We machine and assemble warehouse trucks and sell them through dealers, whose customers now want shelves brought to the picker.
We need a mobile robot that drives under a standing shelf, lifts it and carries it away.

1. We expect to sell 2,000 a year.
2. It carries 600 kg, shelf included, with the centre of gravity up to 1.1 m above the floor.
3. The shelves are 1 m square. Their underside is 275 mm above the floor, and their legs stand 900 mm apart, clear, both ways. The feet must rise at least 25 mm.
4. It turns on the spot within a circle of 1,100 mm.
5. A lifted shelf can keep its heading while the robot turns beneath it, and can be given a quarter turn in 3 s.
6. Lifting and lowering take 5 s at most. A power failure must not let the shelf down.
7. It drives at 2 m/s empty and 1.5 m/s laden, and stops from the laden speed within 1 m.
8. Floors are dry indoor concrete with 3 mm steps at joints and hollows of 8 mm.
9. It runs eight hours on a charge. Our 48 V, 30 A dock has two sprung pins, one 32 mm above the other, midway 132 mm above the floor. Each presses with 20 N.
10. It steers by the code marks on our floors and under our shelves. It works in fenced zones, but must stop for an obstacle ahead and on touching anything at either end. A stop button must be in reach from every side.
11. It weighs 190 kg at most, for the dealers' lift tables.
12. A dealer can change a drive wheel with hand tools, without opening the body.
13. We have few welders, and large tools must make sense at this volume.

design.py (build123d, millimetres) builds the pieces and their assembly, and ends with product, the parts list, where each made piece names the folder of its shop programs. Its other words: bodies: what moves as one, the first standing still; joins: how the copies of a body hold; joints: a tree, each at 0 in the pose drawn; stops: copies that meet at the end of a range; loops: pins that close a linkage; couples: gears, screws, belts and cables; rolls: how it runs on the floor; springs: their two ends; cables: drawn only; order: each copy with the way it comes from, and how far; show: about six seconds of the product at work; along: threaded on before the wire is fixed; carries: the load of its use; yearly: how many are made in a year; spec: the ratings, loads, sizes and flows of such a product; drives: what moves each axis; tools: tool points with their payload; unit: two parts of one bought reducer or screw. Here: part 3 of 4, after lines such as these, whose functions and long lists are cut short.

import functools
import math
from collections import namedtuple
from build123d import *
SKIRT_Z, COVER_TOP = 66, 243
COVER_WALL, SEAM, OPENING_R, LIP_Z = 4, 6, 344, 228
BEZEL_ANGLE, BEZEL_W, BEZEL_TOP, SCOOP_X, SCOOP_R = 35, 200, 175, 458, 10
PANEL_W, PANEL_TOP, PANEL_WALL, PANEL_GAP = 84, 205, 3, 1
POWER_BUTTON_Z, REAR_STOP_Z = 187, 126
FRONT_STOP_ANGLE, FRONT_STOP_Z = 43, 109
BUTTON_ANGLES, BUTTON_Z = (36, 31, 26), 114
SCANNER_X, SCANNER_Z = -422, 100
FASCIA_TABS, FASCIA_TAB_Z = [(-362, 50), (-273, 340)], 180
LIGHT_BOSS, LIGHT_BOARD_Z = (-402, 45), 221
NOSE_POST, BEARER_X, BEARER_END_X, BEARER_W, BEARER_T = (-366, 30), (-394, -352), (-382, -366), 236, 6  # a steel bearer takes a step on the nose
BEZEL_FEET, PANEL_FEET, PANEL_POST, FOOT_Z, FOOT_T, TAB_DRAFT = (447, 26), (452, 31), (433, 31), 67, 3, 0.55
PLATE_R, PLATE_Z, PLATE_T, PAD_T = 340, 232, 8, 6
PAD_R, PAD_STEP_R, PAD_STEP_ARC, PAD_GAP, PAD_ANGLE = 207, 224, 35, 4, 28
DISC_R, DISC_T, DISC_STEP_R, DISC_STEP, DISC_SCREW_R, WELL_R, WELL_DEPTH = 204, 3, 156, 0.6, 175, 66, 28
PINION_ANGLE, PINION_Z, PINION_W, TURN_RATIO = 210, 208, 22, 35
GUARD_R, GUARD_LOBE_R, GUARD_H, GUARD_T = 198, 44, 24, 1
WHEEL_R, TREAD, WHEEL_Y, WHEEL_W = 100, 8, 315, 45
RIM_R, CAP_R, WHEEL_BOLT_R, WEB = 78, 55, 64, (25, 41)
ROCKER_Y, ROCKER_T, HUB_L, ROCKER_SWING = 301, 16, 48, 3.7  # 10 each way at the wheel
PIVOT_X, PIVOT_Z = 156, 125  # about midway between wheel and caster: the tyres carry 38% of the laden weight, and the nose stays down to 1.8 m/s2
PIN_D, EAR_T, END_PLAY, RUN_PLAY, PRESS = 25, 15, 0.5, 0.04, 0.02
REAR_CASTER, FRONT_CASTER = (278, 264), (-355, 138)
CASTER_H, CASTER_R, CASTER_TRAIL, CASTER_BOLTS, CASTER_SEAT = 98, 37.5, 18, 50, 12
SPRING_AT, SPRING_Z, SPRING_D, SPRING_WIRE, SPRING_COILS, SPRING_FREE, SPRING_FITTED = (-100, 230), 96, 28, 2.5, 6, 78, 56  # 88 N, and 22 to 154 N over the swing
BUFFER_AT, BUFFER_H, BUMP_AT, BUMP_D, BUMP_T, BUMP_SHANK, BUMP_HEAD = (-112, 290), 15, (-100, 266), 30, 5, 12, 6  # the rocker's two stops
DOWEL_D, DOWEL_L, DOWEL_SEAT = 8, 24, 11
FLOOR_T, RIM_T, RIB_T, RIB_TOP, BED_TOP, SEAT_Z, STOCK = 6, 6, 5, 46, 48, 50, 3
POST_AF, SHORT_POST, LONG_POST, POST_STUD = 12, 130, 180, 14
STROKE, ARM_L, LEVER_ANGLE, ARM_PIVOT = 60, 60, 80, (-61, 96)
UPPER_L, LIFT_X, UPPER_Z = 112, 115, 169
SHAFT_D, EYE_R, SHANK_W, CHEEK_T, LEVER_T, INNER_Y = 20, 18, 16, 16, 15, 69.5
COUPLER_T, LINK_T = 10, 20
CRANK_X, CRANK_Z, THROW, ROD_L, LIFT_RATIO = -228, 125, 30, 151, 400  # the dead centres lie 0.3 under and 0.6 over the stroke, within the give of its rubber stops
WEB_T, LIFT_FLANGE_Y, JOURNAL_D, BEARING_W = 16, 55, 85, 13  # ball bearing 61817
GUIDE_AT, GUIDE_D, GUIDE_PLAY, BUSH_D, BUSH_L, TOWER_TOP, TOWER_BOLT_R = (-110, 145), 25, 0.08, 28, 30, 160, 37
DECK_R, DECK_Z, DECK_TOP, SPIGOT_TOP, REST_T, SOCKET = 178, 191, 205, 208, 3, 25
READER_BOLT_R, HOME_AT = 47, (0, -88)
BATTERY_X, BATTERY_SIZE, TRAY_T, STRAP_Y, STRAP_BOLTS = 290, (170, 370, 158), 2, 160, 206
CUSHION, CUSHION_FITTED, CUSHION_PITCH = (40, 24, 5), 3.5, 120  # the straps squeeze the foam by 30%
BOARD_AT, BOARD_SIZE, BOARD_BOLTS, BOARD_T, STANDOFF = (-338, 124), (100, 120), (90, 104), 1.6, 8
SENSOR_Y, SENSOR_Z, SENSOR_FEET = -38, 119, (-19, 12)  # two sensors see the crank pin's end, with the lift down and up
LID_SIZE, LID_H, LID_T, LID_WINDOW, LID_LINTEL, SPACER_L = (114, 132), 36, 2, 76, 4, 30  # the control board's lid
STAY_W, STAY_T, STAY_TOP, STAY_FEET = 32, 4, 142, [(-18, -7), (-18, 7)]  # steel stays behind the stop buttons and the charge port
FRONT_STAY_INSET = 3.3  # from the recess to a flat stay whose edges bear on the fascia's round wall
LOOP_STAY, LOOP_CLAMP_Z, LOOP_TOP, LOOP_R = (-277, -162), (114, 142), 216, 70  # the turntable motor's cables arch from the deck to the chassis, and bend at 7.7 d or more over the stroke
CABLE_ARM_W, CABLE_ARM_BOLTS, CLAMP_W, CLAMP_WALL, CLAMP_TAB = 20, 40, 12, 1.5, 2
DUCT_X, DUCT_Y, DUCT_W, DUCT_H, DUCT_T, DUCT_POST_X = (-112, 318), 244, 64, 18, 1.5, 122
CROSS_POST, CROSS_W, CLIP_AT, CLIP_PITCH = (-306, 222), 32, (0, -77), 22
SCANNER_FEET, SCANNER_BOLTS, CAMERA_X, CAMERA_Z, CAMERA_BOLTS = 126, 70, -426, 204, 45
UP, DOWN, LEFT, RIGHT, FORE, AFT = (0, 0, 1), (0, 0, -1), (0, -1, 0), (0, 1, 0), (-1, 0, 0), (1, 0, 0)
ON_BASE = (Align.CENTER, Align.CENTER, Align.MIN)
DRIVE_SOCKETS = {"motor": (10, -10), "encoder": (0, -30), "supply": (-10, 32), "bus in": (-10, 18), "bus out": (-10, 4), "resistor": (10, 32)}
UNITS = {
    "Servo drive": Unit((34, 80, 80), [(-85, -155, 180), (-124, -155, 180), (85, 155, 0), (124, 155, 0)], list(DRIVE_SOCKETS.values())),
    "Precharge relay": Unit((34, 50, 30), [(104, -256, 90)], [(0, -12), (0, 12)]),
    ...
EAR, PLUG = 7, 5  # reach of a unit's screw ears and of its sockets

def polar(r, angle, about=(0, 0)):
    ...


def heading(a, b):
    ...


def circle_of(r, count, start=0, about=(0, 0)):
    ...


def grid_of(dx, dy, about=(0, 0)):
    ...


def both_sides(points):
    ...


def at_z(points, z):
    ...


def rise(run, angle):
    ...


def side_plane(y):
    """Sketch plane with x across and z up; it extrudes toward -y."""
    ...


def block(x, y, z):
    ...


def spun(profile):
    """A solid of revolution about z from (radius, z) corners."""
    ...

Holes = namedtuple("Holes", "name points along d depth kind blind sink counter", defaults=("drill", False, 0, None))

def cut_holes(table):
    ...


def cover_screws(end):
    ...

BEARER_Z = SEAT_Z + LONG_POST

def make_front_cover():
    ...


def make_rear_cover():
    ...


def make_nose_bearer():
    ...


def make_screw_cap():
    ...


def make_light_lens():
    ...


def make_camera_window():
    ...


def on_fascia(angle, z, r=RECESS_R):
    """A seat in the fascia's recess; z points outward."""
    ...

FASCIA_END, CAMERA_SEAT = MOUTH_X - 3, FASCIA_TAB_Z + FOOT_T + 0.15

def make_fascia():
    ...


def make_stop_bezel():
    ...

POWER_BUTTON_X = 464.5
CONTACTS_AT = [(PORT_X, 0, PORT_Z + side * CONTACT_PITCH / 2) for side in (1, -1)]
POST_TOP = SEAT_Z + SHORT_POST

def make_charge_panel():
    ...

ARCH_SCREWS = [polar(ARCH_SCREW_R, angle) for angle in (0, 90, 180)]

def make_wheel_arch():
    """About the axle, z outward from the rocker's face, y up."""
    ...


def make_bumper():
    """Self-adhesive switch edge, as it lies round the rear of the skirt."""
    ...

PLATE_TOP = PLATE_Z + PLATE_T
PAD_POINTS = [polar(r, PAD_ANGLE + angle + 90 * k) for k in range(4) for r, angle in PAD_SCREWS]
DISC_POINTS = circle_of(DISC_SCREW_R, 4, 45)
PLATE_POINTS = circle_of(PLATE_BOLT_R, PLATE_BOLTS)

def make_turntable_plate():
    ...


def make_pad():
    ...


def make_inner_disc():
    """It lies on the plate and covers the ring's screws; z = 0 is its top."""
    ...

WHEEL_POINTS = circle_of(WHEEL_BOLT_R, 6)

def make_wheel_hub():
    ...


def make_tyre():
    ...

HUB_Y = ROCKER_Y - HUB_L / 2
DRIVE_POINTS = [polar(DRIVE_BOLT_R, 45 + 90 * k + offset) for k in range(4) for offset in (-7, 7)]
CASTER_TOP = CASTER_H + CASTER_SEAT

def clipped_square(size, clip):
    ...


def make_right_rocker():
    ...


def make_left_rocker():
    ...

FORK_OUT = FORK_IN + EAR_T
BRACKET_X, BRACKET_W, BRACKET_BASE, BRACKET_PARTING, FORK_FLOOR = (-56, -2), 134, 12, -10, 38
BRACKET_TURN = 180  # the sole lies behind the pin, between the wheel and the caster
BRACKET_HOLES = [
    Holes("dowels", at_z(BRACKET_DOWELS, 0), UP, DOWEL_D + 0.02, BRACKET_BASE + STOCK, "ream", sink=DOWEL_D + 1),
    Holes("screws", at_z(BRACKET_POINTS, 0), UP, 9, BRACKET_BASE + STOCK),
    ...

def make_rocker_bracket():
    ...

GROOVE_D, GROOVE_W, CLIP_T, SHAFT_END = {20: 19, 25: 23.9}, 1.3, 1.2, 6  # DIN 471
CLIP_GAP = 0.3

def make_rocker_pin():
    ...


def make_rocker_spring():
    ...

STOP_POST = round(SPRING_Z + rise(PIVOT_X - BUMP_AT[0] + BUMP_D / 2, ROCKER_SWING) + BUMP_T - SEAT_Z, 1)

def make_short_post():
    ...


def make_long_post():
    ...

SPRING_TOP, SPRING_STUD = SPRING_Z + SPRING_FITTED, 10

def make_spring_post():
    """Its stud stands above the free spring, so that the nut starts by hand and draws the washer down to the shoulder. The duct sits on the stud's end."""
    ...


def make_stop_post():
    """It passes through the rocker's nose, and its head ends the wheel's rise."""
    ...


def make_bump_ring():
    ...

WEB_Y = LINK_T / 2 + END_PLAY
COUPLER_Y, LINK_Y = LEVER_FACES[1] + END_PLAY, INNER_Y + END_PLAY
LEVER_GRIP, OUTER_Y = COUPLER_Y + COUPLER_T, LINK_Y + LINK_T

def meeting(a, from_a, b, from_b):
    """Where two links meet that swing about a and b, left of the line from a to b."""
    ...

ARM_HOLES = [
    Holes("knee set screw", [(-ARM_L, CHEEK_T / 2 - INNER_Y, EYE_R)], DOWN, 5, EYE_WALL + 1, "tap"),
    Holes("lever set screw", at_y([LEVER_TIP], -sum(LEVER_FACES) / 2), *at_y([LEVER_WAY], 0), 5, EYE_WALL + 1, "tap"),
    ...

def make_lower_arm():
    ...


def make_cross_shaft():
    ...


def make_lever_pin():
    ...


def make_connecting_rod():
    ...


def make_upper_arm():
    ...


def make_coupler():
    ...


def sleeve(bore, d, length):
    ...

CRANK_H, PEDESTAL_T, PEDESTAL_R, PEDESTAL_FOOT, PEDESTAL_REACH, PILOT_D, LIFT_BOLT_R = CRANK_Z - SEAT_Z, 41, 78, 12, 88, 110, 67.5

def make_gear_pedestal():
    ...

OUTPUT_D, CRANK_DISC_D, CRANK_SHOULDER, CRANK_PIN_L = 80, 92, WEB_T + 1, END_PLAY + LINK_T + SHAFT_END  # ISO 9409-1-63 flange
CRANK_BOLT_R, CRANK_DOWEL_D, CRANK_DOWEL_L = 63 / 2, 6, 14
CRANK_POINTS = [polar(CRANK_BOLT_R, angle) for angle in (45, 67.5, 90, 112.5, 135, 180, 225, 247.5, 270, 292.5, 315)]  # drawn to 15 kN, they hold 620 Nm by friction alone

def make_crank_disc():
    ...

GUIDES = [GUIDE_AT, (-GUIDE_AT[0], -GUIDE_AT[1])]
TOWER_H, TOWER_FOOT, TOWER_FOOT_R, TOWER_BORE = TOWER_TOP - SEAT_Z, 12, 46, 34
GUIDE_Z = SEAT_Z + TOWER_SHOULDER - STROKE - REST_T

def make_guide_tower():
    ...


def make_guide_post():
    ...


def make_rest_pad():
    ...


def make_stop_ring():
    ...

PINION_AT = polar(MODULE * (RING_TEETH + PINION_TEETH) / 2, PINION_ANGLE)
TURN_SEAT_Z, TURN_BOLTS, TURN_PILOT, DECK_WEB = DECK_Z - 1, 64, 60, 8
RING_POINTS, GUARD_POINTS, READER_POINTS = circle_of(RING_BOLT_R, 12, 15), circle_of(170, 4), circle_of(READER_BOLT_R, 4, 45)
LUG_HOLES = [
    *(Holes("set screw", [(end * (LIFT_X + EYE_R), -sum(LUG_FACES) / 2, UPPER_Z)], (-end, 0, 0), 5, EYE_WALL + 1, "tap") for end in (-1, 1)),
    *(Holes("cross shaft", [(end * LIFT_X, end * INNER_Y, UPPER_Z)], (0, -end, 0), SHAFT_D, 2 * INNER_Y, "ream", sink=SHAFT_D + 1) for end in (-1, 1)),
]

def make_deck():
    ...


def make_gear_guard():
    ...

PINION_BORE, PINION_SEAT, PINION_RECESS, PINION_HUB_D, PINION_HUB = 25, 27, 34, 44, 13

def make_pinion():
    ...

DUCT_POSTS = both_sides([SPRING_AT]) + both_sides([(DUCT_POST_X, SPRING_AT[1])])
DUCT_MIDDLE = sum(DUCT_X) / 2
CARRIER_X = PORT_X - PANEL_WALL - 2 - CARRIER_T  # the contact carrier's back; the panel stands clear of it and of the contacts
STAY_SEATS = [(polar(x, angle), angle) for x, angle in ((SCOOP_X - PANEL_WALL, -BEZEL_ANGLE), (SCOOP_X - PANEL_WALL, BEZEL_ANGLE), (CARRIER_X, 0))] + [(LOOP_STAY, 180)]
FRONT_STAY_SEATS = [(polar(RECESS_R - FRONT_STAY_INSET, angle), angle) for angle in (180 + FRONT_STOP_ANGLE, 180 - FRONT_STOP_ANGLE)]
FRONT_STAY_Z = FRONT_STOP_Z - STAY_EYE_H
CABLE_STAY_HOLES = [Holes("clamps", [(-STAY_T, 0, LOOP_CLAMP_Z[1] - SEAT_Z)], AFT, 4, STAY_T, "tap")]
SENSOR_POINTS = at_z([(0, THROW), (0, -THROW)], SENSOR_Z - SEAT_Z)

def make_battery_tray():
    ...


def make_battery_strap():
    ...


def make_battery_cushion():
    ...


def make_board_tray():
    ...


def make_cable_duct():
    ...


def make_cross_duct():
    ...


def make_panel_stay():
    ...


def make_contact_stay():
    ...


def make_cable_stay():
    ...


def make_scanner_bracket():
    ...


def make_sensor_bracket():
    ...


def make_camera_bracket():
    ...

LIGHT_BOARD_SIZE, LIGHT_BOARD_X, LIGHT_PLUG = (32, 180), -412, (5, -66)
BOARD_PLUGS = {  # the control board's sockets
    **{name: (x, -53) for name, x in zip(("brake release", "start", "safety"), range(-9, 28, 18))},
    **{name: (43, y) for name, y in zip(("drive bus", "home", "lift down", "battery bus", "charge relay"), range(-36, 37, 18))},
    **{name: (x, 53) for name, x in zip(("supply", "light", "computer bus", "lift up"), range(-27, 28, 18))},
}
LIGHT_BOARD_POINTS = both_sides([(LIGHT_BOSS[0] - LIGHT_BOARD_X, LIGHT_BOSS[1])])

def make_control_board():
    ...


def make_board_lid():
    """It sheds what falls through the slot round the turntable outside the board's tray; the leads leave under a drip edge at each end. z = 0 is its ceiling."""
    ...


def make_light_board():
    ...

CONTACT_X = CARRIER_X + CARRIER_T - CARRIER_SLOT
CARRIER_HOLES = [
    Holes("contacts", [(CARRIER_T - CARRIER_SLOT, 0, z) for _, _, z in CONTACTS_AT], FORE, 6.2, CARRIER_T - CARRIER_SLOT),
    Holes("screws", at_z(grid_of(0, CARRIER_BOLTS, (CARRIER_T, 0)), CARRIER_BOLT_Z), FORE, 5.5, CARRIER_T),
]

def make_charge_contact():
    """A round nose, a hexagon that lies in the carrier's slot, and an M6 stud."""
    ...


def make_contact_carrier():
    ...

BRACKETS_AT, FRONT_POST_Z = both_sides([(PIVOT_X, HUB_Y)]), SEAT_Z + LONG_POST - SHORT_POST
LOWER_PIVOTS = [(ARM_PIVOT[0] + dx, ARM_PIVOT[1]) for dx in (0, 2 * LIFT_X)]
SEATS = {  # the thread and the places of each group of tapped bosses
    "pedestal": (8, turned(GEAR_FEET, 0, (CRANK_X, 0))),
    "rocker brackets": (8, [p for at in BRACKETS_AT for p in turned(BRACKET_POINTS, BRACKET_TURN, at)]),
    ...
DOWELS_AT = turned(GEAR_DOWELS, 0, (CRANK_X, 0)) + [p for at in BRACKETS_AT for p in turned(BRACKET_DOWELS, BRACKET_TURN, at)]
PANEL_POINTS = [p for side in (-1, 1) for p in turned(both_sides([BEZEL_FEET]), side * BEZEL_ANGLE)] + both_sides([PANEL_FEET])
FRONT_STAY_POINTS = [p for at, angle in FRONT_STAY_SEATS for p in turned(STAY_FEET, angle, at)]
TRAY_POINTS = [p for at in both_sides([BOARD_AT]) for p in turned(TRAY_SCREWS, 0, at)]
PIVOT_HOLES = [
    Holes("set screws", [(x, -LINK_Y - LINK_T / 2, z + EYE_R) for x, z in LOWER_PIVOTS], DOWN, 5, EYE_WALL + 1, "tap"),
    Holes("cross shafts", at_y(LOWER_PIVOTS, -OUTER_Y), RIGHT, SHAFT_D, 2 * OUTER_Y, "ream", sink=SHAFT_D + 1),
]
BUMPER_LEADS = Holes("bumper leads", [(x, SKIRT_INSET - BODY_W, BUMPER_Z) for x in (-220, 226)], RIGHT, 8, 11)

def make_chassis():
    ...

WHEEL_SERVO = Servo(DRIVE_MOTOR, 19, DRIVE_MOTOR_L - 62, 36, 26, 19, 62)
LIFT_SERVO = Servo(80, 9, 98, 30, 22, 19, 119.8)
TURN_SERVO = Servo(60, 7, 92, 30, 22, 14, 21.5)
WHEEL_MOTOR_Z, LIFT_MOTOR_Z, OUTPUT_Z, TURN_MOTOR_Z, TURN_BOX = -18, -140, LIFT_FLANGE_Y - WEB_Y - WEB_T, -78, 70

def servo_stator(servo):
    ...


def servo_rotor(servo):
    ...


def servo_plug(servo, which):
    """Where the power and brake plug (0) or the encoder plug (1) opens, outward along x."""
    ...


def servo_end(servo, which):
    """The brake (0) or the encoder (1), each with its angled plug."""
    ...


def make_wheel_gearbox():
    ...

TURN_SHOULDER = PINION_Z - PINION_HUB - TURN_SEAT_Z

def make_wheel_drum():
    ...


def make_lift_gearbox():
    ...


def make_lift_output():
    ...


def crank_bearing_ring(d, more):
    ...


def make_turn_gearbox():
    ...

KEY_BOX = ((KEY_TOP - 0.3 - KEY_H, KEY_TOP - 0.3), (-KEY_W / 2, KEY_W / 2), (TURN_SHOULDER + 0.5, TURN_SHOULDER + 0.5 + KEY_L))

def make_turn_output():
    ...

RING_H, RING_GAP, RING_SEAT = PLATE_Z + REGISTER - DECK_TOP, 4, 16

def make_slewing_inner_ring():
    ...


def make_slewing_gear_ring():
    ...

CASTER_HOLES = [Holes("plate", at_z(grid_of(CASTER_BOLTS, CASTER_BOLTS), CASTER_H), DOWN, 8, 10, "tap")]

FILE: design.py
def make_caster_plate():
    with BuildPart() as part:
        with BuildSketch(Plane.XY.offset(CASTER_H)):
            RectangleRounded(66, 66, 8)
        extrude(amount=-10)
        add(spun([(r, CASTER_H - under) for r, under in ((0, 10), (12, 10), (12, 14), (20, 14), (20, 18), (0, 18))]))
        cut_holes(CASTER_HOLES)
    return part.part


def make_caster_fork():
    with BuildPart() as part:
        add(spun([(r, CASTER_H - under) for r, under in ((0, 21), (27, 21), (29, 19), (29, 10.05), (12.05, 10.05), (12.05, 13.95), (20.05, 13.95), (20.05, 18.05), (0, 18.05))]))
        with BuildSketch(side_plane(5)):
            Polygon((-22, CASTER_H - 20), (CASTER_TRAIL - 11, CASTER_R - 7), (CASTER_TRAIL + 13, CASTER_R), (25, CASTER_H - 20), align=None)
            with Locations((CASTER_TRAIL, CASTER_R)):
                Circle(13.5)
                Circle(6.03, mode=Mode.SUBTRACT)
        extrude(amount=10)
    return part.part


def make_caster_wheel():
    half = [(6, 5.1), (CASTER_R - 2, 5.1), (CASTER_R, 7), (CASTER_R, 23), (CASTER_R - 3, 26), (24, 26), (22, 23), (10, 23), (10, 26), (0, 26)]
    with BuildPart() as part:
        add(spun([*half, *((r, -z) for r, z in half[::-1])]))
    return part.part


# ---------------------------------------------------------------- Bought electrics; only the buttons and the scanner's head are seen


def sockets(points, along):
    add([Solid.make_cylinder(5, PLUG, Plane(p, z_dir=along)) for p in points])


def boxed_unit(name):
    unit = UNITS[name]
    dx, dy, dz = unit.size
    with BuildPart() as part:
        Box(dx, dy, dz, align=ON_BASE)
        fillet(part.edges().filter_by(Axis.Z), 2)
        Box(16, dy + 4 * EAR - 4, 3, align=ON_BASE)
        if name in ("Servo drive", "Converter"):  # cooling fins
            add([block((side * (dx / 2 - 3), side * dx), (y - 2, y + 2), (6, dz - 4)) for side in (-1, 1) for y in range(-32, 33, 8)], mode=Mode.SUBTRACT)
        if name == "Radio":  # aerial
            with Locations((-18, 0, dz)):
                Cylinder(4.5, 65, align=ON_BASE)
        sockets(at_z(unit.top, dz), UP)
        cut_holes([Holes("feet", at_z(grid_of(0, dy + 2 * EAR), 3), DOWN, 4.5, 3)])
    return part.part


BATTERY_PLUGS = [(BATTERY_SIZE[0] / 2, y, 125) for y in (-124, -112, 80, -30, 20)]  # plus, minus, management bus, wake input, charger-detect input


def make_battery():
    dx, dy, dz = BATTERY_SIZE
    with BuildPart() as part:
        Box(dx, dy, dz, align=ON_BASE)
        fillet(part.edges(), 4)
        for y in (-110, 110):  # sunk handles
            add(block((-50, 50), (y - 22, y + 22), (dz - 24, dz)), mode=Mode.SUBTRACT)
            add(block((-50, 50), (y - 6, y + 6), (dz - 7, dz - 1)))
        sockets(BATTERY_PLUGS, AFT)
    return part.part


COMPUTER_H, COMPUTER_W = 34, 90
COMPUTER_PLUGS = [(x, side * COMPUTER_W / 2, z) for side, columns in ((-1, (-4, 14)), (1, (-32, -14))) for x in columns for z in (11, 27)]  # in its two ends, each with 45 clear for a straight plug


def make_computer():
    with BuildPart() as part:
        add(make_control_board())
        Box(BOARD_SIZE[0], COMPUTER_W, COMPUTER_H, align=ON_BASE)
        add([block((x, x + 4), (-60, 60), (COMPUTER_H - 7, COMPUTER_H)) for x in range(-46, 2, 7)], mode=Mode.SUBTRACT)
        sockets(COMPUTER_PLUGS[:4], LEFT)
        sockets(COMPUTER_PLUGS[4:], RIGHT)
    return part.part


READER_PLUG = (0, -22, -26)


def make_code_reader():
    """It looks along +z through its ring light."""
    with BuildPart() as part:
        add(spun([(0, 0), (55, 0), (55, 4), (35, 4), (34, 7), (14, 7), (11, 3), (0, 4)]))
        extrude(clipped_square(44, 4), -38)
        sockets([READER_PLUG], LEFT)
        cut_holes([Holes("screws", at_z(READER_POINTS, 4), DOWN, 4.5, 4)])
    return part.part


SCANNER_PLUGS = [(28, y, 22) for y in (-12, 12)]


def make_scanner():
    with BuildPart() as part:
        extrude(clipped_square(56, 5), 50)
        Box(30, SCANNER_BOLTS + 12, 4, align=ON_BASE)
        add(spun([(0, 50), (25, 50), (25, 62), (22, 79), (20, 81), (0, 81)]))
        sockets(SCANNER_PLUGS, AFT)
        cut_holes([Holes("feet", at_z(grid_of(0, SCANNER_BOLTS), 4), DOWN, 4.5, 4)])
    return part.part


CAMERA_HOLES = [Holes("back", at_z(grid_of(0, CAMERA_BOLTS), 0), FORE, 3, 6, "tap")]
CAMERA_PLUG = (-7, 44, 0)


def make_depth_camera():
    with BuildPart() as part:
        with BuildSketch(Plane.YZ):
            RectangleRounded(90, 25, 6)
        extrude(amount=-25)
        sockets([CAMERA_PLUG], RIGHT)
        cut_holes([*CAMERA_HOLES, Holes("lenses", [(-25, y, 0) for y in (-30, -8, 20, 34)], AFT, 10, 1)])
    return part.part


STOP_DEPTH, BUTTON_DEPTH, SENSOR_L = 36, 19, 30


def make_stop_switch():
    with BuildPart() as part:
        add(spun([(0, -STOP_DEPTH), (10, -STOP_DEPTH), (10, -16), (11, -16), (11, 0), (26, 0), (26, 2), (24, 4), (13, 5), (13, 8), (7.05, 8), (7.05, 2), (0, 2)]))
    return part.part


def make_stop_knob():
    with BuildPart() as part:
        add(spun([(0, 2), (7, 2), (7, 11), (15, 11), (15, 22), (0, 23)]))
        fillet(part.edges().filter_by(GeomType.CIRCLE).sort_by(Axis.Z)[-1], 4)
    return part.part


def make_push_button():
    with BuildPart() as part:
        add(spun([(0, -BUTTON_DEPTH), (8, -BUTTON_DEPTH), (8, -14), (9.5, -14), (9.5, 0), (11, 0), (11, 1), (10, 2), (8, 2), (8, 1), (7.5, 1), (7.5, 3), (0, 3.5)]))
    return part.part


def make_position_sensor():
    with BuildPart() as part:
        add(spun([(0, 0), (5.5, 0), (6, -0.5), (6, 2 - SENSOR_L), (4.5, 2 - SENSOR_L), (4.5, -SENSOR_L), (0, -SENSOR_L)]))
    return part.part


# ---------------------------------------------------------------- Standard parts

HEADS = {"ISO4762": {3: (5.5, 3, 2.5), 4: (7, 4, 3), 5: (8.5, 5, 4), 6: (10, 6, 5), 8: (13, 8, 6), 10: (16, 10, 8)}, "ISO7380": {4: (7.6, 2.2, 2.5), 5: (9.5, 2.75, 3), 8: (14, 4.4, 5), 10: (17.5, 5.5, 6)}, "ISO10642": {4: (8.96, 0, 2.5), 5: (11.2, 0, 3), 8: (17.92, 0, 5)}, "ISO4026": {5: (5, 0, 2.5)}, "TAPPING": {2.9: (5.5, 2.4, 2)}}


def screw(standard, d, length):
    head, high, key = HEADS[standard][d]
    crown = {
        "ISO4762": [(d / 2, 0), (head / 2, 0), (head / 2, 0.9 * high), (head / 2 - 0.09 * high, high)],
        "ISO4026": [(d / 2, 0)],
        "ISO10642": [(d / 2, (d - head) / 2), (head / 2, 0)],
    }.get(standard, [(d / 2, 0), (head / 2, 0), (head / 2, 0.15 * high), (0.45 * head, 0.4 * high), (0.22 * head, high)])
    with BuildPart() as part:
        add(spun([(0, -length), (d / 2 - 0.5, -length), (d / 2, 0.5 - length), *crown, (0, high)]))
        with BuildSketch(Plane.XY.offset(high)):
            RegularPolygon(key / 2, 6, major_radius=False)
        extrude(amount=-0.4 * d, mode=Mode.SUBTRACT)
    return part.part


def nut(d, across, height):
    with BuildPart() as part:
        with BuildSketch():
            RegularPolygon(across / 2, 6, major_radius=False)
            Circle(d / 2, mode=Mode.SUBTRACT)
        extrude(amount=height)
    return part.part


def make_retaining_nut():
    with BuildPart() as part:
        add(nut(SPRING_STUD, 16, 8.4))
        add(sleeve(SPRING_STUD, 15, 11.4))
    return part.part


def make_lid_spacer():
    with BuildPart() as part:
        add(nut(3, 5.5, SPACER_L))
        add(Solid.make_cylinder(3 / 2, SPACER_L - 2, Plane.XY.offset(-6)))
    return part.part


def dowel(d, length):
    with BuildPart() as part:
        Cylinder(d / 2, length, align=ON_BASE)
        chamfer(part.edges().filter_by(GeomType.CIRCLE), d / 10)
    return part.part

def circlip(d):
    r = GROOVE_D[d] / 2
    with BuildPart() as part:
        with BuildSketch():
            with Locations((-0.5, 0)):
                Circle(r + 2.4)
            with Locations(*both_sides([(r + 1.5, 3)])):
                Circle(2.4)
                Circle(1, mode=Mode.SUBTRACT)
            Circle(r, mode=Mode.SUBTRACT)
            Rectangle(d, 1.6, align=(Align.MIN, Align.CENTER), mode=Mode.SUBTRACT)
        extrude(amount=CLIP_T)
    return part.part


def make_buffer():
    with BuildPart() as part:
        add(spun([(0, -10), (3, -10), (3, 0), (10, 0), (10, BUFFER_H), (0, BUFFER_H)]))
    return part.part


LUG_MOUTH, CLIP_H = (20, 0, 3.3), 7


def make_cable_lug():
    with BuildPart() as part:
        with BuildSketch():
            Circle(5.5)
            Rectangle(14, 6, align=(Align.MIN, Align.CENTER))
            Circle(3.25, mode=Mode.SUBTRACT)
        extrude(amount=1)
        add(Solid.make_cylinder(3.2, 8, Plane(LUG_MOUTH, z_dir=FORE)))
    return part.part


def make_cable_clip():
    with BuildPart() as part:
        with BuildSketch(Plane.YZ):
            Rectangle(CLIP_PITCH, 3, align=(Align.CENTER, Align.MIN))
            with Locations(*grid_of(CLIP_PITCH, 0, (0, CLIP_H / 2))):
                Circle(CLIP_H / 2)
                Circle(2, mode=Mode.SUBTRACT)
        extrude(amount=5, both=True)
        Hole(4.5 / 2)
    return part.part


# Two loop clamps share a screw, midway between the turntable motor's plugs.
LOOP_CABLES = (9, 6)
CLAMP_REACH, CABLE_ARM_L = (TURN_SERVO.brake + TURN_SERVO.encoder) / 4, TURN_BOX / 2 - sum(servo_plug(TURN_SERVO, which)[2] for which in (0, 1)) / 2
CABLE_ARM_HOLES = [Holes("gearbox screws", at_z(grid_of(CABLE_ARM_BOLTS, 0), STAY_T), DOWN, 5.5, STAY_T), Holes("clamps", [(CABLE_ARM_L, 0, STAY_T)], DOWN, 4, STAY_T, "tap")]


def loop_clamp(d):
    r = d / 2 + CLAMP_WALL
    with BuildPart() as part:
        with BuildSketch(Plane.XZ):
            with Locations((-5, 0)):
                Rectangle(CLAMP_REACH + 5, CLAMP_TAB, align=Align.MIN)
            with Locations((CLAMP_REACH, r)):
                Circle(r)
                Circle(d / 2, mode=Mode.SUBTRACT)
        extrude(amount=CLAMP_W / 2, both=True)
        Hole(4.3 / 2)
    return part.part


def cable_arm_outline():
    with BuildSketch() as sketch:
        with Locations((-(CABLE_ARM_BOLTS + CABLE_ARM_W) / 2, 0)):
            RectangleRounded((CABLE_ARM_BOLTS + CABLE_ARM_W + STAY_W) / 2 + CABLE_ARM_L, CABLE_ARM_W, 3, align=(Align.MIN, Align.CENTER))
        with GridLocations(CABLE_ARM_BOLTS, 0, 2, 1):
            Circle(CABLE_ARM_HOLES[0].d / 2, mode=Mode.SUBTRACT)
    return sketch.sketch


def make_cable_arm():
    with BuildPart() as part:
        extrude(cable_arm_outline(), STAY_T)
        cut_holes(CABLE_ARM_HOLES[1:])
    return part.part


def make_clinch_nut():
    with BuildPart() as part:
        add(spun([(2, -0.9), (2.7, -0.9), (2.7, 0), (3.95, 0), (3.95, 2), (2, 2)]))
    return part.part


# ---------------------------------------------------------------- Places. Of a pair, copy 1 is the left (-y) or the front one.

SIDES = (-1, 1)
KNEE = meeting(ARM_PIVOT, ARM_L, (-LIFT_X, UPPER_Z), UPPER_L)
LEVER = polar(ARM_L, heading(ARM_PIVOT, KNEE) - LEVER_ANGLE, ARM_PIVOT)
CRANK_PIN = meeting(LEVER, ROD_L, (CRANK_X, CRANK_Z), THROW)
CRANK_ANGLE = heading((CRANK_X, CRANK_Z), CRANK_PIN)
KNEES, LEVERS, UPPER_PIVOTS = ([(x, z), (x + 2 * LIFT_X, z)] for x, z in (KNEE, LEVER, (-LIFT_X, UPPER_Z)))
SHAFTS = LOWER_PIVOTS + KNEES + UPPER_PIVOTS


def facing(point, way, across=None):
    return Location(Plane(point, x_dir=across, z_dir=way))


def crosswise(at, y, side, angle=0):
    """A place at (x, z) whose z runs along side * y, and whose x rises by the angle."""
    x, z = polar(1, angle)
    return facing((at[0], y, at[1]), (0, side, 0), (x, 0, z))


def within(frames, points, way=UP):
    return [frame * facing(p, way) for frame in frames for p in points]


def upright(points, z):
    return [Location(p) for p in at_z(points, z)]


def set_screws(frames, holes):
    """Places of the 8 long set screws whose tips bear on a shaft."""
    way = Vector(holes.along)
    return within(frames, [Vector(p) + way * (holes.depth - 1 + RUN_PLAY / 2 - 8) for p in holes.points], -way)


def copies(piece, places):
    return [place * piece for place in places]


DRIVE_SEATS = [facing((0, side * ROCKER_Y, WHEEL_R), (0, side, 0), (-side, 0, 0)) for side in SIDES]
WHEEL_SEATS = [seat * Pos(0, 0, WHEEL_Y - ROCKER_Y) for seat in DRIVE_SEATS]
WHEEL_MOTORS = [seat * Location((0, 0, WHEEL_MOTOR_Z), -90) for seat in DRIVE_SEATS]
CASTERS_AT = both_sides([FRONT_CASTER]) + both_sides([REAR_CASTER])
BRACKETS = [Location(p, BRACKET_TURN) for p in at_z(BRACKETS_AT, SEAT_Z)]
ROCKER_PINS = [crosswise((PIVOT_X, PIVOT_Z), side * HUB_Y, side) for side in SIDES]
LIFT_SEAT = crosswise((CRANK_X, CRANK_Z), LIFT_FLANGE_Y, -1)
LIFT_MOTOR = LIFT_SEAT * Location((0, 0, LIFT_MOTOR_Z), -90)
CRANK_DISC = crosswise((CRANK_X, CRANK_Z), WEB_Y, 1, CRANK_ANGLE)
CRANK_BEARING = CRANK_DISC * Pos(0, 0, CRANK_SHOULDER - BEARING_W)
LOWER_ARMS = [Location((x, 0, z), (0, -heading(KNEE, ARM_PIVOT), 0)) for x, z in LOWER_PIVOTS]
UPPER_ARMS = [crosswise(knee, y, -1, heading(knee, top)) for knee, top in zip(KNEES, UPPER_PIVOTS) for y in (-LINK_Y, OUTER_Y)]
ROD_SEAT = crosswise(CRANK_PIN, LINK_T / 2, -1, heading(CRANK_PIN, LEVER))
COUPLERS = [crosswise(LEVER, y, -1) for y in (-COUPLER_Y, LEVER_GRIP)]
LINK_BUSHES = within(LOWER_ARMS, [(0, y, 0) for y in (-INNER_Y, INNER_Y - LINK_T)], RIGHT) + within(UPPER_ARMS, [(0, 0, 0), (UPPER_L, 0, 0)]) + within([ROD_SEAT], [(0, 0, 0), (ROD_L, 0, 0)])
CROSS_SHAFTS, LEVER_PINS = ([crosswise(at, 0, 1) for at in points] for points in (SHAFTS, LEVERS))
TURN_SEAT = Location((*PINION_AT, TURN_SEAT_Z))
TURN_SHAFT = TURN_SEAT * Rot(0, 0, PINION_ANGLE - 180)
TURN_MOTOR = TURN_SEAT * facing((0, -TURN_BOX / 2, TURN_MOTOR_Z), RIGHT, AFT)
CABLE_ARM = TURN_SEAT * facing((TURN_BOX / 2, 0, LOOP_CLAMP_Z[0] - TURN_SEAT_Z), AFT, LEFT)
READERS = [facing((0, 0, SEAT_Z + 4), DOWN, AFT), Location((0, 0, SPIGOT_TOP))]
STOP_SEATS = [on_fascia(side * FRONT_STOP_ANGLE, FRONT_STOP_Z) for side in SIDES] + [Rot(0, 0, side * BEZEL_ANGLE) * facing((SCOOP_X, 0, REAR_STOP_Z), AFT) for side in SIDES]
BUTTON_SEATS = [on_fascia(angle, BUTTON_Z) for angle in BUTTON_ANGLES] + [facing((POWER_BUTTON_X, 0, POWER_BUTTON_Z), AFT)]
SENSOR_SEAT = Location((CRANK_X, SENSOR_Y, SEAT_Z), 90)
LIFT_SENSORS = within([SENSOR_SEAT], SENSOR_POINTS, AFT)
SENSORS = [seat * Pos(0, 0, WEB_Y - CRANK_PIN_L - 2 - SENSOR_Y) for seat in LIFT_SENSORS] + [Location((*HOME_AT, PLATE_Z - 2))]
STAYS = [Location((*at, SEAT_Z), angle) for at, angle in STAY_SEATS]
FRONT_STAYS = [Location((*at, FRONT_STAY_Z), angle) for at, angle in FRONT_STAY_SEATS]
CLAMP_SEATS = [CABLE_ARM * Pos(*CABLE_ARM_HOLES[1].points), STAYS[3] * facing(*CABLE_STAY_HOLES[0].points, FORE, RIGHT)]
LOOP_CLAMPS = [[seat * place for seat in CLAMP_SEATS] for place in (Rot(0, 0, 180), Pos(0, 0, CLAMP_TAB))]  # of the motor's cable, and of the encoder's
# On each contact's stud: washer and nut on the carrier, then lug, spring washer and a second nut, so that the lug is clamped by metal alone.
TERMINALS = [facing((CARRIER_X, y, z), FORE, across) for (_, y, z), across in zip(CONTACTS_AT, (RIGHT, LEFT))]
WASHER_T, NUT_H, LUG_T, SPRING_WASHER_T = 1.6, 5.2, 1, 0.5
LUGS = [seat * Pos(0, 0, WASHER_T + NUT_H) for seat in TERMINALS]
BOARD_Z = CASTER_TOP + STANDOFF
LID_Z = BOARD_Z + BOARD_T + SPACER_L
BOARD_POINTS = [p for at in both_sides([BOARD_AT]) for p in grid_of(*BOARD_BOLTS, at)]
CONTROL_BOARD, COMPUTER = upright(both_sides([BOARD_AT]), BOARD_Z)
LIGHT_BOARD = Location((LIGHT_BOARD_X, 0, LIGHT_BOARD_Z))
BATTERY = Location((BATTERY_X, 0, SEAT_Z + TRAY_T))
SCANNER, CAMERA = Location((SCANNER_X, 0, SCANNER_Z)), Location((CAMERA_X, 0, CAMERA_Z))
UNIT_SEATS = {name: [Location((x, y, SEAT_Z), angle) for x, y, angle in unit.seats] for name, unit in UNITS.items()}
DUCT_Z = POST_TOP + 1.5
SHAFT_LOCKS = [([Location()], PIVOT_HOLES[0]), (LOWER_ARMS, ARM_HOLES[0]), *(([Location()], holes) for holes in LUG_HOLES[:2]), (LOWER_ARMS, ARM_HOLES[1]), (BRACKETS, BRACKET_HOLES[3])]

# The steel screws have a thread-locking patch (DIN 267-27), which their names can't say
SCREWS = {  # standard, thread, length, places
    "Caster screw": ("ISO10642", 8, 20, upright([p for at in CASTERS_AT for p in grid_of(CASTER_BOLTS, CASTER_BOLTS, at)], CASTER_TOP)),
    "Pedestal screw": ("ISO4762", 8, 25, upright(SEATS["pedestal"][1], SEAT_Z + PEDESTAL_FOOT)),
    "Rocker bracket screw": ("ISO4762", 8, 25, upright(SEATS["rocker brackets"][1], SEAT_Z + BRACKET_BASE)),
    "Shaft set screw": ("ISO4026", 5, 8, [place for frames, holes in SHAFT_LOCKS for place in set_screws(frames, holes)]),
    "Gearmotor screw": ("ISO4762", 8, 25, within(DRIVE_SEATS, at_z(DRIVE_POINTS, -ROCKER_T), DOWN)),
    "Wheel screw": ("ISO4762", 8, 20, within(WHEEL_SEATS, at_z(WHEEL_POINTS, WEB[1] - 10))),
    "Arch screw": ("ISO7380", 5, 10, within(DRIVE_SEATS, at_z(ARCH_SCREWS, PANEL_WALL))),
    "Duct screw": ("ISO7380", 5, 12, upright(DUCT_POSTS, DUCT_Z + DUCT_T) + upright(both_sides([CROSS_POST]), POST_TOP + DUCT_T)),
    "Lift gear screw": ("ISO4762", 5, 20, within([LIFT_SEAT], at_z(circle_of(LIFT_BOLT_R, 8, 22.5), -8), DOWN)),
    "Crank screw": ("ISO4762", 6, 20, within([CRANK_DISC], at_z(CRANK_POINTS, 7), DOWN)),
    "Tower screw": ("ISO4762", 8, 25, upright(SEATS["towers"][1], SEAT_Z + TOWER_FOOT)),
    "Guide stop screw": ("ISO7380", 10, 20, [facing(p, DOWN) for p in at_z(GUIDES, GUIDE_Z - 2.5)]),
    "Guide screw": ("ISO4762", 10, 25, upright(GUIDES, DECK_TOP - 10.5)),
    "Turn gear screw": ("ISO4762", 6, 20, upright(grid_of(TURN_BOLTS, TURN_BOLTS, PINION_AT), DECK_TOP - 7)),
    "Pinion screw": ("ISO7380", 10, 20, upright([PINION_AT], PINION_Z - PINION_HUB + PINION_SEAT + 2.5)),
    "Guard screw": ("ISO7380", 4, 8, upright(GUARD_POINTS, DECK_TOP + GUARD_T)),
    "Ring screw": ("ISO4762", 8, 30, upright(RING_POINTS, DECK_TOP + RING_SEAT)),
    "Plate screw": ("ISO10642", 8, 20, upright(PLATE_POINTS, PLATE_TOP)),
    "Pad screw": ("ISO4762", 4, 8, upright(PAD_POINTS, PLATE_TOP)),  # the heads bear on the plate and peg the bonded pads
    "Disc screw": ("ISO10642", 4, 8, upright(DISC_POINTS, PLATE_TOP + DISC_T)),
    "Reader screw": ("ISO7380", 4, 12, upright(READER_POINTS, SEAT_Z + 4) + upright(READER_POINTS, SPIGOT_TOP + 4)),
    "Unit screw": ("ISO4762", 4, 10, upright([*SEATS["units"][1], CLIP_AT], SEAT_Z + 3)),
    "Battery screw": ("ISO4762", 6, 16, upright(SEATS["battery"][1], SEAT_Z + 2 * TRAY_T)),
    "Bracket screw": ("ISO7380", 5, 12, upright(SEATS["brackets"][1], SEAT_Z + 2)),
    "Stay screw": ("ISO7380", 5, 12, upright(SEATS["stays"][1], SEAT_Z + STAY_T) + upright(FRONT_STAY_POINTS, FRONT_STAY_Z + STAY_T)),
    "Carrier screw": ("ISO7380", 5, 16, within([Location((CARRIER_X, 0, 0))], CARRIER_HOLES[1].points, AFT)),
    "Tray screw": ("ISO7380", 5, 10, upright(TRAY_POINTS, CASTER_TOP + 1.5)),
    "Board screw": ("ISO4762", 3, 6, upright(BOARD_POINTS[:4], LID_Z + LID_T) + upright(BOARD_POINTS[4:], BOARD_Z + BOARD_T)),
    "Cable arm screw": ("ISO7380", 5, 12, within([CABLE_ARM], CABLE_ARM_HOLES[0].points)),
    "Loop screw": ("ISO4762", 4, 8, within(CLAMP_SEATS, [(0, 0, 2 * CLAMP_TAB)])),
    "Bearer screw": ("ISO10642", 5, 16, upright(both_sides([NOSE_POST]), BEARER_Z + BEARER_T)),
    "Scanner screw": ("ISO4762", 4, 10, upright(grid_of(0, SCANNER_BOLTS, (SCANNER_X, 0)), SCANNER_Z + 4)),
    "Camera screw": ("ISO4762", 3, 6, within([CAMERA], at_z(grid_of(0, CAMERA_BOLTS, (2, 0)), 0), AFT)),
    "Fascia screw": ("ISO7380", 5, 12, upright(both_sides(FASCIA_TABS[:1]), CAMERA_SEAT + 2) + upright(both_sides(FASCIA_TABS[1:]), CAMERA_SEAT)),
    "Panel screw": ("ISO7380", 5, 12, upright(PANEL_POINTS, FOOT_Z + FOOT_T) + upright(both_sides([PANEL_POST]), POST_TOP + FOOT_T)),
    "Cover screw": ("ISO7380", 5, 12, upright(cover_screws(-1) + cover_screws(1), SEAT_Z + LONG_POST + COVER_WALL)),
    "Light board screw": ("TAPPING", 2.9, 9.5, within([LIGHT_BOARD], at_z(LIGHT_BOARD_POINTS, 0), DOWN)),
}
SCREW_GRADES = {"Crank screw": " 12.9", "Plate screw": " 10.9"}  # the others are 8.8


def screws(name):
    return copies(screw(*SCREWS[name][:3]), SCREWS[name][3])


def units(name):
    return copies(boxed_unit(name), UNIT_SEATS[name])


def clip_places(frames, grip):
    return [frame * facing((0, 0, end * (grip + CLIP_GAP + 0.05)), (0, 0, end), RIGHT) for frame in frames for end in SIDES]


if __name__ == "__main__":
    push_button = make_push_button()
    assembly = Compound(
        children=[
            Location() * make_chassis(),  # Chassis-1
            Location() * make_front_cover(),  # Front cover-1
            Location() * make_rear_cover(),  # Rear cover-1
            Location() * make_light_lens(),  # Light lens-1
            Location() * make_camera_window(),  # Camera window-1
            Location() * make_fascia(),  # Fascia-1
            Location() * make_charge_panel(),  # Charge panel-1
            *copies(make_stop_bezel(), [Rot(0, 0, side * BEZEL_ANGLE) for side in SIDES]),  # Stop bezel
            *copies(make_panel_stay(), STAYS[:2] + FRONT_STAYS),  # Panel stay
            *copies(make_screw_cap(), upright(cover_screws(-1) + cover_screws(1), COVER_TOP)),  # Screw cap
            *copies(sleeve(4.2, BUMPER_LEADS.d, 6), [facing(p, RIGHT) * Pos(0, 0, 1) for p in BUMPER_LEADS.points]),  # Grommet
            *copies(make_bumper(), [Rot(0, 0, 180), Location()]),  # Bumper
            *copies(make_short_post(), upright(DUCT_POSTS[2:] + both_sides([*FASCIA_TABS, CROSS_POST, PANEL_POST]), SEAT_Z) + upright(cover_screws(-1), FRONT_POST_Z)),  # Short post
            *copies(make_long_post(), upright(cover_screws(1) + both_sides([NOSE_POST]), SEAT_Z)),  # Long post
            Location((0, 0, BEARER_Z)) * make_nose_bearer(),  # Nose bearer-1
            *copies(make_caster_plate(), upright(CASTERS_AT, 0)),  # Caster plate
            *copies(make_caster_fork(), upright(CASTERS_AT, 0)),  # Caster fork
            *copies(make_caster_wheel(), within(upright(CASTERS_AT, 0), [(CASTER_TRAIL, 0, CASTER_R)], RIGHT)),  # Caster wheel
            Location() * make_left_rocker(),  # Left rocker-1
            Location() * make_right_rocker(),  # Right rocker-1
            *copies(make_rocker_bracket(), BRACKETS),  # Rocker bracket
            *copies(make_rocker_pin(), ROCKER_PINS),  # Rocker pin
            *copies(sleeve(PIN_D, PIN_D + 3 + 2 * PRESS, 20), within(ROCKER_PINS, [(0, 0, -HUB_L / 2), (0, 0, HUB_L / 2 - 20)])),  # Rocker bush
            *copies(circlip(PIN_D), clip_places(ROCKER_PINS, FORK_OUT)),  # Pin circlip
            *copies(make_buffer(), upright(both_sides([BUFFER_AT]), SEAT_Z)),  # Buffer
            *copies(make_stop_post(), upright(both_sides([BUMP_AT]), SEAT_Z)),  # Stop post
            *copies(make_bump_ring(), upright(both_sides([BUMP_AT]), SEAT_Z + STOP_POST - BUMP_T)),  # Bump ring
            *copies(make_rocker_spring(), upright(both_sides([SPRING_AT]), SPRING_Z)),  # Rocker spring
            *copies(make_spring_post(), upright(both_sides([SPRING_AT]), SEAT_Z)),  # Spring post
            *copies(sleeve(10.5, 30, 2.5), upright(both_sides([SPRING_AT]), SPRING_TOP)),  # Retaining washer
            *copies(make_retaining_nut(), upright(both_sides([SPRING_AT]), SPRING_TOP + 2.5)),  # Retaining nut
            *copies(sleeve(5.3, 30, DUCT_Z - POST_TOP), upright(DUCT_POSTS, POST_TOP)),  # Post washer
            *copies(make_cable_duct(), [Location((DUCT_MIDDLE, side * DUCT_Y, DUCT_Z), 90) for side in SIDES]),  # Cable duct
            Location((CROSS_POST[0], 0, POST_TOP)) * make_cross_duct(),  # Cross duct-1
            *copies(make_wheel_gearbox(), DRIVE_SEATS),  # Wheel gearbox
            *copies(make_wheel_drum(), DRIVE_SEATS),  # Wheel drum
            *copies(servo_stator(WHEEL_SERVO), WHEEL_MOTORS),  # Wheel stator
            *copies(servo_rotor(WHEEL_SERVO), WHEEL_MOTORS),  # Wheel rotor
            *copies(servo_end(WHEEL_SERVO, 0), WHEEL_MOTORS),  # Wheel brake
            *copies(servo_end(WHEEL_SERVO, 1), WHEEL_MOTORS),  # Wheel encoder
            *copies(make_wheel_hub(), WHEEL_SEATS),  # Wheel hub
            *copies(make_tyre(), WHEEL_SEATS),  # Tyre
            *copies(make_wheel_arch(), DRIVE_SEATS),  # Wheel arch
            *copies(make_lower_arm(), LOWER_ARMS),  # Lower arm
            *copies(make_upper_arm(), UPPER_ARMS),  # Upper arm
            *copies(sleeve(SHAFT_D, SHAFT_D + 3 + 2 * PRESS, LINK_T), LINK_BUSHES),  # Link bush
            *copies(make_cross_shaft(), CROSS_SHAFTS),  # Cross shaft
            *copies(make_lever_pin(), LEVER_PINS),  # Lever pin
            *copies(circlip(SHAFT_D), clip_places(CROSS_SHAFTS, OUTER_Y) + clip_places(LEVER_PINS, LEVER_GRIP) + clip_places([crosswise(CRANK_PIN, 0, 1)], LINK_T / 2)[:1]),  # Shaft circlip
            *copies(make_coupler(), COUPLERS),  # Coupler
            *copies(sleeve(SHAFT_D, SHAFT_D + 3 + 2 * PRESS, COUPLER_T), within(COUPLERS, [(0, 0, 0), (2 * LIFT_X, 0, 0)])),  # Coupler bush
            ROD_SEAT * make_connecting_rod(),  # Connecting rod-1
            CRANK_DISC * make_crank_disc(),  # Crank disc-1
            CRANK_DISC * Pos(CRANK_BOLT_R, 0, WEB_T - CRANK_DOWEL_L / 2) * dowel(CRANK_DOWEL_D, CRANK_DOWEL_L),  # Crank dowel-1
            CRANK_BEARING * crank_bearing_ring(JOURNAL_D, 0),  # Crank bearing inner ring-1
            CRANK_BEARING * crank_bearing_ring(PILOT_D, RUN_PLAY),  # Crank bearing outer ring-1
            Location((CRANK_X, 0, SEAT_Z)) * make_gear_pedestal(),  # Gear pedestal-1
            *copies(dowel(DOWEL_D, DOWEL_L), upright(DOWELS_AT[:2], SEAT_Z - DOWEL_SEAT)),  # Pedestal dowel
            *copies(dowel(DOWEL_D, DOWEL_L), upright(DOWELS_AT[2:], SEAT_Z - DOWEL_SEAT)),  # Bracket dowel
            LIFT_SEAT * make_lift_gearbox(),  # Lift gearbox-1
            LIFT_SEAT * Rot(0, 0, CRANK_ANGLE) * make_lift_output(),  # Lift output-1
            LIFT_MOTOR * servo_stator(LIFT_SERVO),  # Lift stator-1
            LIFT_MOTOR * servo_rotor(LIFT_SERVO),  # Lift rotor-1
            LIFT_MOTOR * servo_end(LIFT_SERVO, 0),  # Lift brake-1
            LIFT_MOTOR * servo_end(LIFT_SERVO, 1),  # Lift encoder-1
            *copies(make_guide_tower(), upright(GUIDES, SEAT_Z)),  # Guide tower
            *copies(sleeve(GUIDE_D + GUIDE_PLAY, BUSH_D + 2 * PRESS, BUSH_L), upright(GUIDES, TOWER_TOP - BUSH_L)),  # Guide bush
            *copies(make_guide_post(), upright(GUIDES, GUIDE_Z)),  # Guide post
            *copies(sleeve(10.5, 30, 2.5), upright(GUIDES, GUIDE_Z - 2.5)),  # Guide washer
            *copies(make_stop_ring(), upright(GUIDES, GUIDE_Z)),  # Stop ring
            *copies(make_rest_pad(), upright(GUIDES, TOWER_TOP)),  # Rest pad
            Location() * make_deck(),  # Deck-1
            TURN_SEAT * make_turn_gearbox(),  # Turn gearbox-1
            TURN_SHAFT * make_turn_output(),  # Turn output-1
            TURN_MOTOR * servo_stator(TURN_SERVO),  # Turn stator-1
            TURN_MOTOR * servo_rotor(TURN_SERVO),  # Turn rotor-1
            TURN_MOTOR * servo_end(TURN_SERVO, 0),  # Turn brake-1
            TURN_MOTOR * servo_end(TURN_SERVO, 1),  # Turn encoder-1
            CABLE_ARM * make_cable_arm(),  # Cable arm-1
            STAYS[3] * make_cable_stay(),  # Cable stay-1
            *copies(loop_clamp(LOOP_CABLES[0]), LOOP_CLAMPS[0]),  # Large cable clamp
            *copies(loop_clamp(LOOP_CABLES[1]), LOOP_CLAMPS[1]),  # Small cable clamp
            TURN_SHAFT * block(*KEY_BOX),  # Pinion key-1
            TURN_SHAFT * Pos(0, 0, TURN_SHOULDER) * make_pinion(),  # Pinion-1
            Location((*PINION_AT, PINION_Z - PINION_HUB + PINION_SEAT)) * sleeve(10.5, 30, 2.5),  # Pinion washer-1
            Location((0, 0, DECK_TOP)) * make_gear_guard(),  # Gear guard-1
            Location((0, 0, DECK_TOP)) * make_slewing_inner_ring(),  # Slewing inner ring-1
            Location((0, 0, DECK_TOP)) * make_slewing_gear_ring(),  # Slewing gear ring-1
            Location((0, 0, PLATE_Z)) * make_turntable_plate(),  # Turntable plate-1
            Location((0, 0, PLATE_TOP + DISC_T)) * make_inner_disc(),  # Inner disc-1
            *copies(make_pad(), [Location((0, 0, PLATE_TOP), PAD_ANGLE + 90 * k) for k in range(4)]),  # Pad
            Location((BATTERY_X, 0, SEAT_Z), 90) * make_battery_tray(),  # Battery tray-1
            BATTERY * make_battery(),  # Battery-1
            *copies(make_battery_strap(), upright(both_sides([(BATTERY_X, STRAP_Y)]), SEAT_Z + TRAY_T)),  # Battery strap
            *copies(make_battery_cushion(), within([BATTERY], at_z(grid_of(CUSHION_PITCH, 2 * STRAP_Y), BATTERY_SIZE[2] + CUSHION_FITTED - CUSHION[2]))),  # Battery cushion
            STAYS[2] * make_contact_stay(),  # Contact stay-1
            Location((CARRIER_X, 0, 0)) * make_contact_carrier(),  # Contact carrier-1
            *copies(make_charge_contact(), [facing((CONTACT_X, y, z), AFT, RIGHT) for _, y, z in CONTACTS_AT]),  # Charge contact
            *copies(sleeve(6.4, 12, WASHER_T), TERMINALS),  # Contact washer
            *copies(nut(6, 10, NUT_H), within(TERMINALS, [(0, 0, WASHER_T)]) + within(LUGS, [(0, 0, LUG_T + SPRING_WASHER_T)])),  # Contact nut
            *copies(make_cable_lug(), LUGS),  # Cable lug

            *copies(sleeve(6.4, 12, SPRING_WASHER_T), within(LUGS, [(0, 0, LUG_T)])),  # Spring washer
            Location((*CLIP_AT, SEAT_Z)) * make_cable_clip(),  # Cable clip-1
            *units("Servo drive"),  # Servo drive
            *units("Fuse panel"),  # Fuse panel
            *units("Contactor"),  # Contactor
            *units("Charge relay"),  # Charge relay
            *units("Recovery diode"),  # Recovery diode
            *units("Wake resistor"),  # Wake resistor
            *units("Precharge relay"),  # Precharge relay
            *units("Brake resistor"),  # Brake resistor
            *units("Converter"),  # Converter
            *units("Safety controller"),  # Safety controller
            *units("Radio"),  # Radio
            *copies(make_board_tray(), upright(both_sides([BOARD_AT]), CASTER_TOP)),  # Board tray
            *copies(sleeve(3, 4.2, STANDOFF), upright(BOARD_POINTS, CASTER_TOP)),  # Standoff
            CONTROL_BOARD * make_control_board(),  # Control board-1
            *copies(make_lid_spacer(), upright(BOARD_POINTS[:4], BOARD_Z + BOARD_T)),  # Lid spacer
            CONTROL_BOARD * Pos(0, 0, LID_Z - BOARD_Z) * make_board_lid(),  # Board lid-1
            COMPUTER * make_computer(),  # Computer-1
            LIGHT_BOARD * make_light_board(),  # Light board-1
            *copies(make_code_reader(), READERS),  # Code reader
            Location((SCANNER_X, 0, SEAT_Z), 90) * make_scanner_bracket(),  # Scanner bracket-1
            *copies(make_clinch_nut(), within([SCANNER], at_z(grid_of(0, SCANNER_BOLTS), -2), DOWN)),  # Clinch nut
            SCANNER * make_scanner(),  # Scanner-1
            Location((CAMERA_X, 0, CAMERA_SEAT)) * make_camera_bracket(),  # Camera bracket-1
            CAMERA * make_depth_camera(),  # Depth camera-1
            SENSOR_SEAT * make_sensor_bracket(),  # Sensor bracket-1
            *copies(make_position_sensor(), SENSORS),  # Position sensor
            *copies(nut(12, 18, 6), within(LIFT_SENSORS, [(0, 0, 0), (0, 0, -8)]) + upright([HOME_AT], SPIGOT_TOP)),  # Sensor nut
            *copies(make_stop_switch(), STOP_SEATS),  # Stop switch
            *copies(make_stop_knob(), STOP_SEATS),  # Stop knob
            *copies(sleeve(22, 28, 5), [seat * Pos(0, 0, -5 - STAY_T - wall) for seat, wall in zip(STOP_SEATS, (FRONT_STAY_INSET, FRONT_STAY_INSET, PANEL_WALL, PANEL_WALL))]),  # Stop nut
            BUTTON_SEATS[0] * push_button,  # Start button-1
            BUTTON_SEATS[1] * push_button,  # Reset button-1
            BUTTON_SEATS[2] * push_button,  # Brake release button-1
            BUTTON_SEATS[3] * push_button,  # Power button-1
            *copies(nut(19, 22, 3), [seat * Pos(0, 0, -3 - wall) for seat, wall in zip(BUTTON_SEATS, (3.15, 3.15, 3.15, 2.5))]),  # Button nut
            *screws("Caster screw"),  # Caster screw
            *screws("Pedestal screw"),  # Pedestal screw
            *screws("Rocker bracket screw"),  # Rocker bracket screw
            *screws("Shaft set screw"),  # Shaft set screw
            *screws("Gearmotor screw"),  # Gearmotor screw
            *screws("Wheel screw"),  # Wheel screw
            *screws("Arch screw"),  # Arch screw
            *screws("Duct screw"),  # Duct screw
            *screws("Lift gear screw"),  # Lift gear screw
            *screws("Crank screw"),  # Crank screw
            *screws("Tower screw"),  # Tower screw
            *screws("Guide stop screw"),  # Guide stop screw
            *screws("Guide screw"),  # Guide screw
            *screws("Turn gear screw"),  # Turn gear screw
            *screws("Pinion screw"),  # Pinion screw
            *screws("Guard screw"),  # Guard screw
            *screws("Ring screw"),  # Ring screw
            *screws("Plate screw"),  # Plate screw
            *screws("Pad screw"),  # Pad screw
            *screws("Disc screw"),  # Disc screw
            *screws("Reader screw"),  # Reader screw
            *screws("Unit screw"),  # Unit screw
            *screws("Battery screw"),  # Battery screw
            *screws("Bracket screw"),  # Bracket screw
            *screws("Stay screw"),  # Stay screw
            *screws("Carrier screw"),  # Carrier screw
            *screws("Tray screw"),  # Tray screw
            *screws("Board screw"),  # Board screw
            *screws("Cable arm screw"),  # Cable arm screw
            *screws("Loop screw"),  # Loop screw
            *screws("Bearer screw"),  # Bearer screw
            *screws("Scanner screw"),  # Scanner screw
            *screws("Camera screw"),  # Camera screw
            *screws("Fascia screw"),  # Fascia screw
            *screws("Panel screw"),  # Panel screw
            *screws("Cover screw"),  # Cover screw
            *screws("Light board screw"),  # Light board screw
        ]
    )


# ---------------------------------------------------------------- Harness

Plug = namedtuple("Plug", "at way body")
RED, DARK, ORANGE, GREEN, VIOLET, PALE, BLUE = (f"{colour} plastic" for colour in ("#c0281e", "#1a1a1c", "#e8741c", "#2f8f4a", "#6a3d9a", "#9a9da2", "#2a5fb0"))


def plug(frame, point=(0, 0, 0), way=UP, body="frame"):
    mouth = Plane(frame * facing(point, way))
    return Plug(mouth.origin, mouth.z_dir, body)


def unit_plug(name, number, copy=0):
    unit = UNITS[name]
    return plug(UNIT_SEATS[name][copy], (*unit.top[number], unit.size[2] + PLUG))


def drive_plug(axis, socket):
    return unit_plug("Servo drive", list(DRIVE_SOCKETS).index(socket), ("left", "turn", "right", "lift").index(axis))


def motor_plug(axis, which):
    frame, servo, body = {"left": (WHEEL_MOTORS[0], WHEEL_SERVO, "left rocker"), "right": (WHEEL_MOTORS[1], WHEEL_SERVO, "right rocker"), "turn": (TURN_MOTOR, TURN_SERVO, "deck"), "lift": (LIFT_MOTOR, LIFT_SERVO, "frame")}[axis]
    mouth = servo_plug(servo, which)
    return plug(frame, mouth, (mouth[0], 0, 0), body)


def computer_plug(number):
    return plug(COMPUTER, COMPUTER_PLUGS[number], (0, COMPUTER_PLUGS[number][1], 0))


def board_plug(name):
    return plug(CONTROL_BOARD, (*BOARD_PLUGS[name], BOARD_T + 2))


def lug_plug(number):
    return plug(LUGS[number], LUG_MOUTH, AFT)


def back_plug(seat, depth, body="frame"):
    return plug(seat, (0, 0, -depth), DOWN, body)


def cable(d, finish, start, end, corners, carried=0, arch=()):
    """Straight runs, bent round the corners at a little over 3 d, and wider round those of a moving arch. The first corners are carried by the body of the start."""
    points = [start.at, *map(Vector, corners), end.at]
    ways = [(b - a).normalized() for a, b in zip(points, points[1:])]
    through = [(start.body, start.at, ways[0])]
    for k, (corner, before, after) in enumerate(zip(points[1:], ways, ways[1:])):
        back, body = rise(LOOP_R if k in arch else 3.25 * d, before.get_angle(after) / 2), start.body if k < carried else end.body
        through += [(body, corner - before * back, before), (body, corner + after * back, after)]
    through.append((end.body, end.at, ways[-1]))
    return {"d": d, "finish": finish, "through": [[body, tuple(at), tuple(way)] for body, at, way in through]}


def turn_cable(which, finish, socket, onward):
    """From the turntable's motor up through the deck's clamp, over the motor in a free arch, and down through the chassis' clamp."""
    d, start = LOOP_CABLES[which], motor_plug("turn", which)
    up, down = (tuple(plug(clamp, (CLAMP_REACH, 0, d / 2 + CLAMP_WALL)).at)[:2] for clamp in LOOP_CLAMPS[which])
    run = cable(d, finish, start, drive_plug("turn", socket), [(*up, start.at.Z), (*up, LOOP_TOP), (*down, LOOP_TOP), (*down, onward[0][2]), *onward], 1, (1, 2))
    run["through"][3][0] = start.body  # the foot of the arch rises with the deck
    return run


CABLES = [
    # Battery and 48 V
    cable(8, RED, plug(BATTERY, BATTERY_PLUGS[0], AFT), unit_plug("Fuse panel", 7), [(424, -124, 177)]),  # battery plus
    cable(8, DARK, plug(BATTERY, BATTERY_PLUGS[1], AFT), unit_plug("Fuse panel", 8), [(424, -112, 177)]),  # battery minus
    cable(8, RED, unit_plug("Fuse panel", 13), unit_plug("Contactor", 0), [(424, -52, 195), (424, 102, 195)]),  # main fuse to contactor
    cable(8, RED, unit_plug("Contactor", 1), unit_plug("Fuse panel", 12), [(424, 122, 207), (424, -64, 207)]),  # contactor to the drives' fuses
    cable(10, DARK, unit_plug("Fuse panel", 6), drive_plug("lift", "supply"), [(400, -52, 139), (380, 219, 189), (148, 219, 189), (114, 187, 189)]),  # supply of the lift drive
    cable(10, DARK, unit_plug("Fuse panel", 5), drive_plug("right", "supply"), [(400, -64, 150), (402, 241, 189), (117, 241, 189), (75, 187, 188)]),  # supply of the right wheel drive
    cable(10, DARK, unit_plug("Fuse panel", 0), drive_plug("left", "supply"), [(400, -124, 131), (370, -219, 189), (-41, -219, 189), (-75, -187, 189)]),  # supply of the left wheel drive
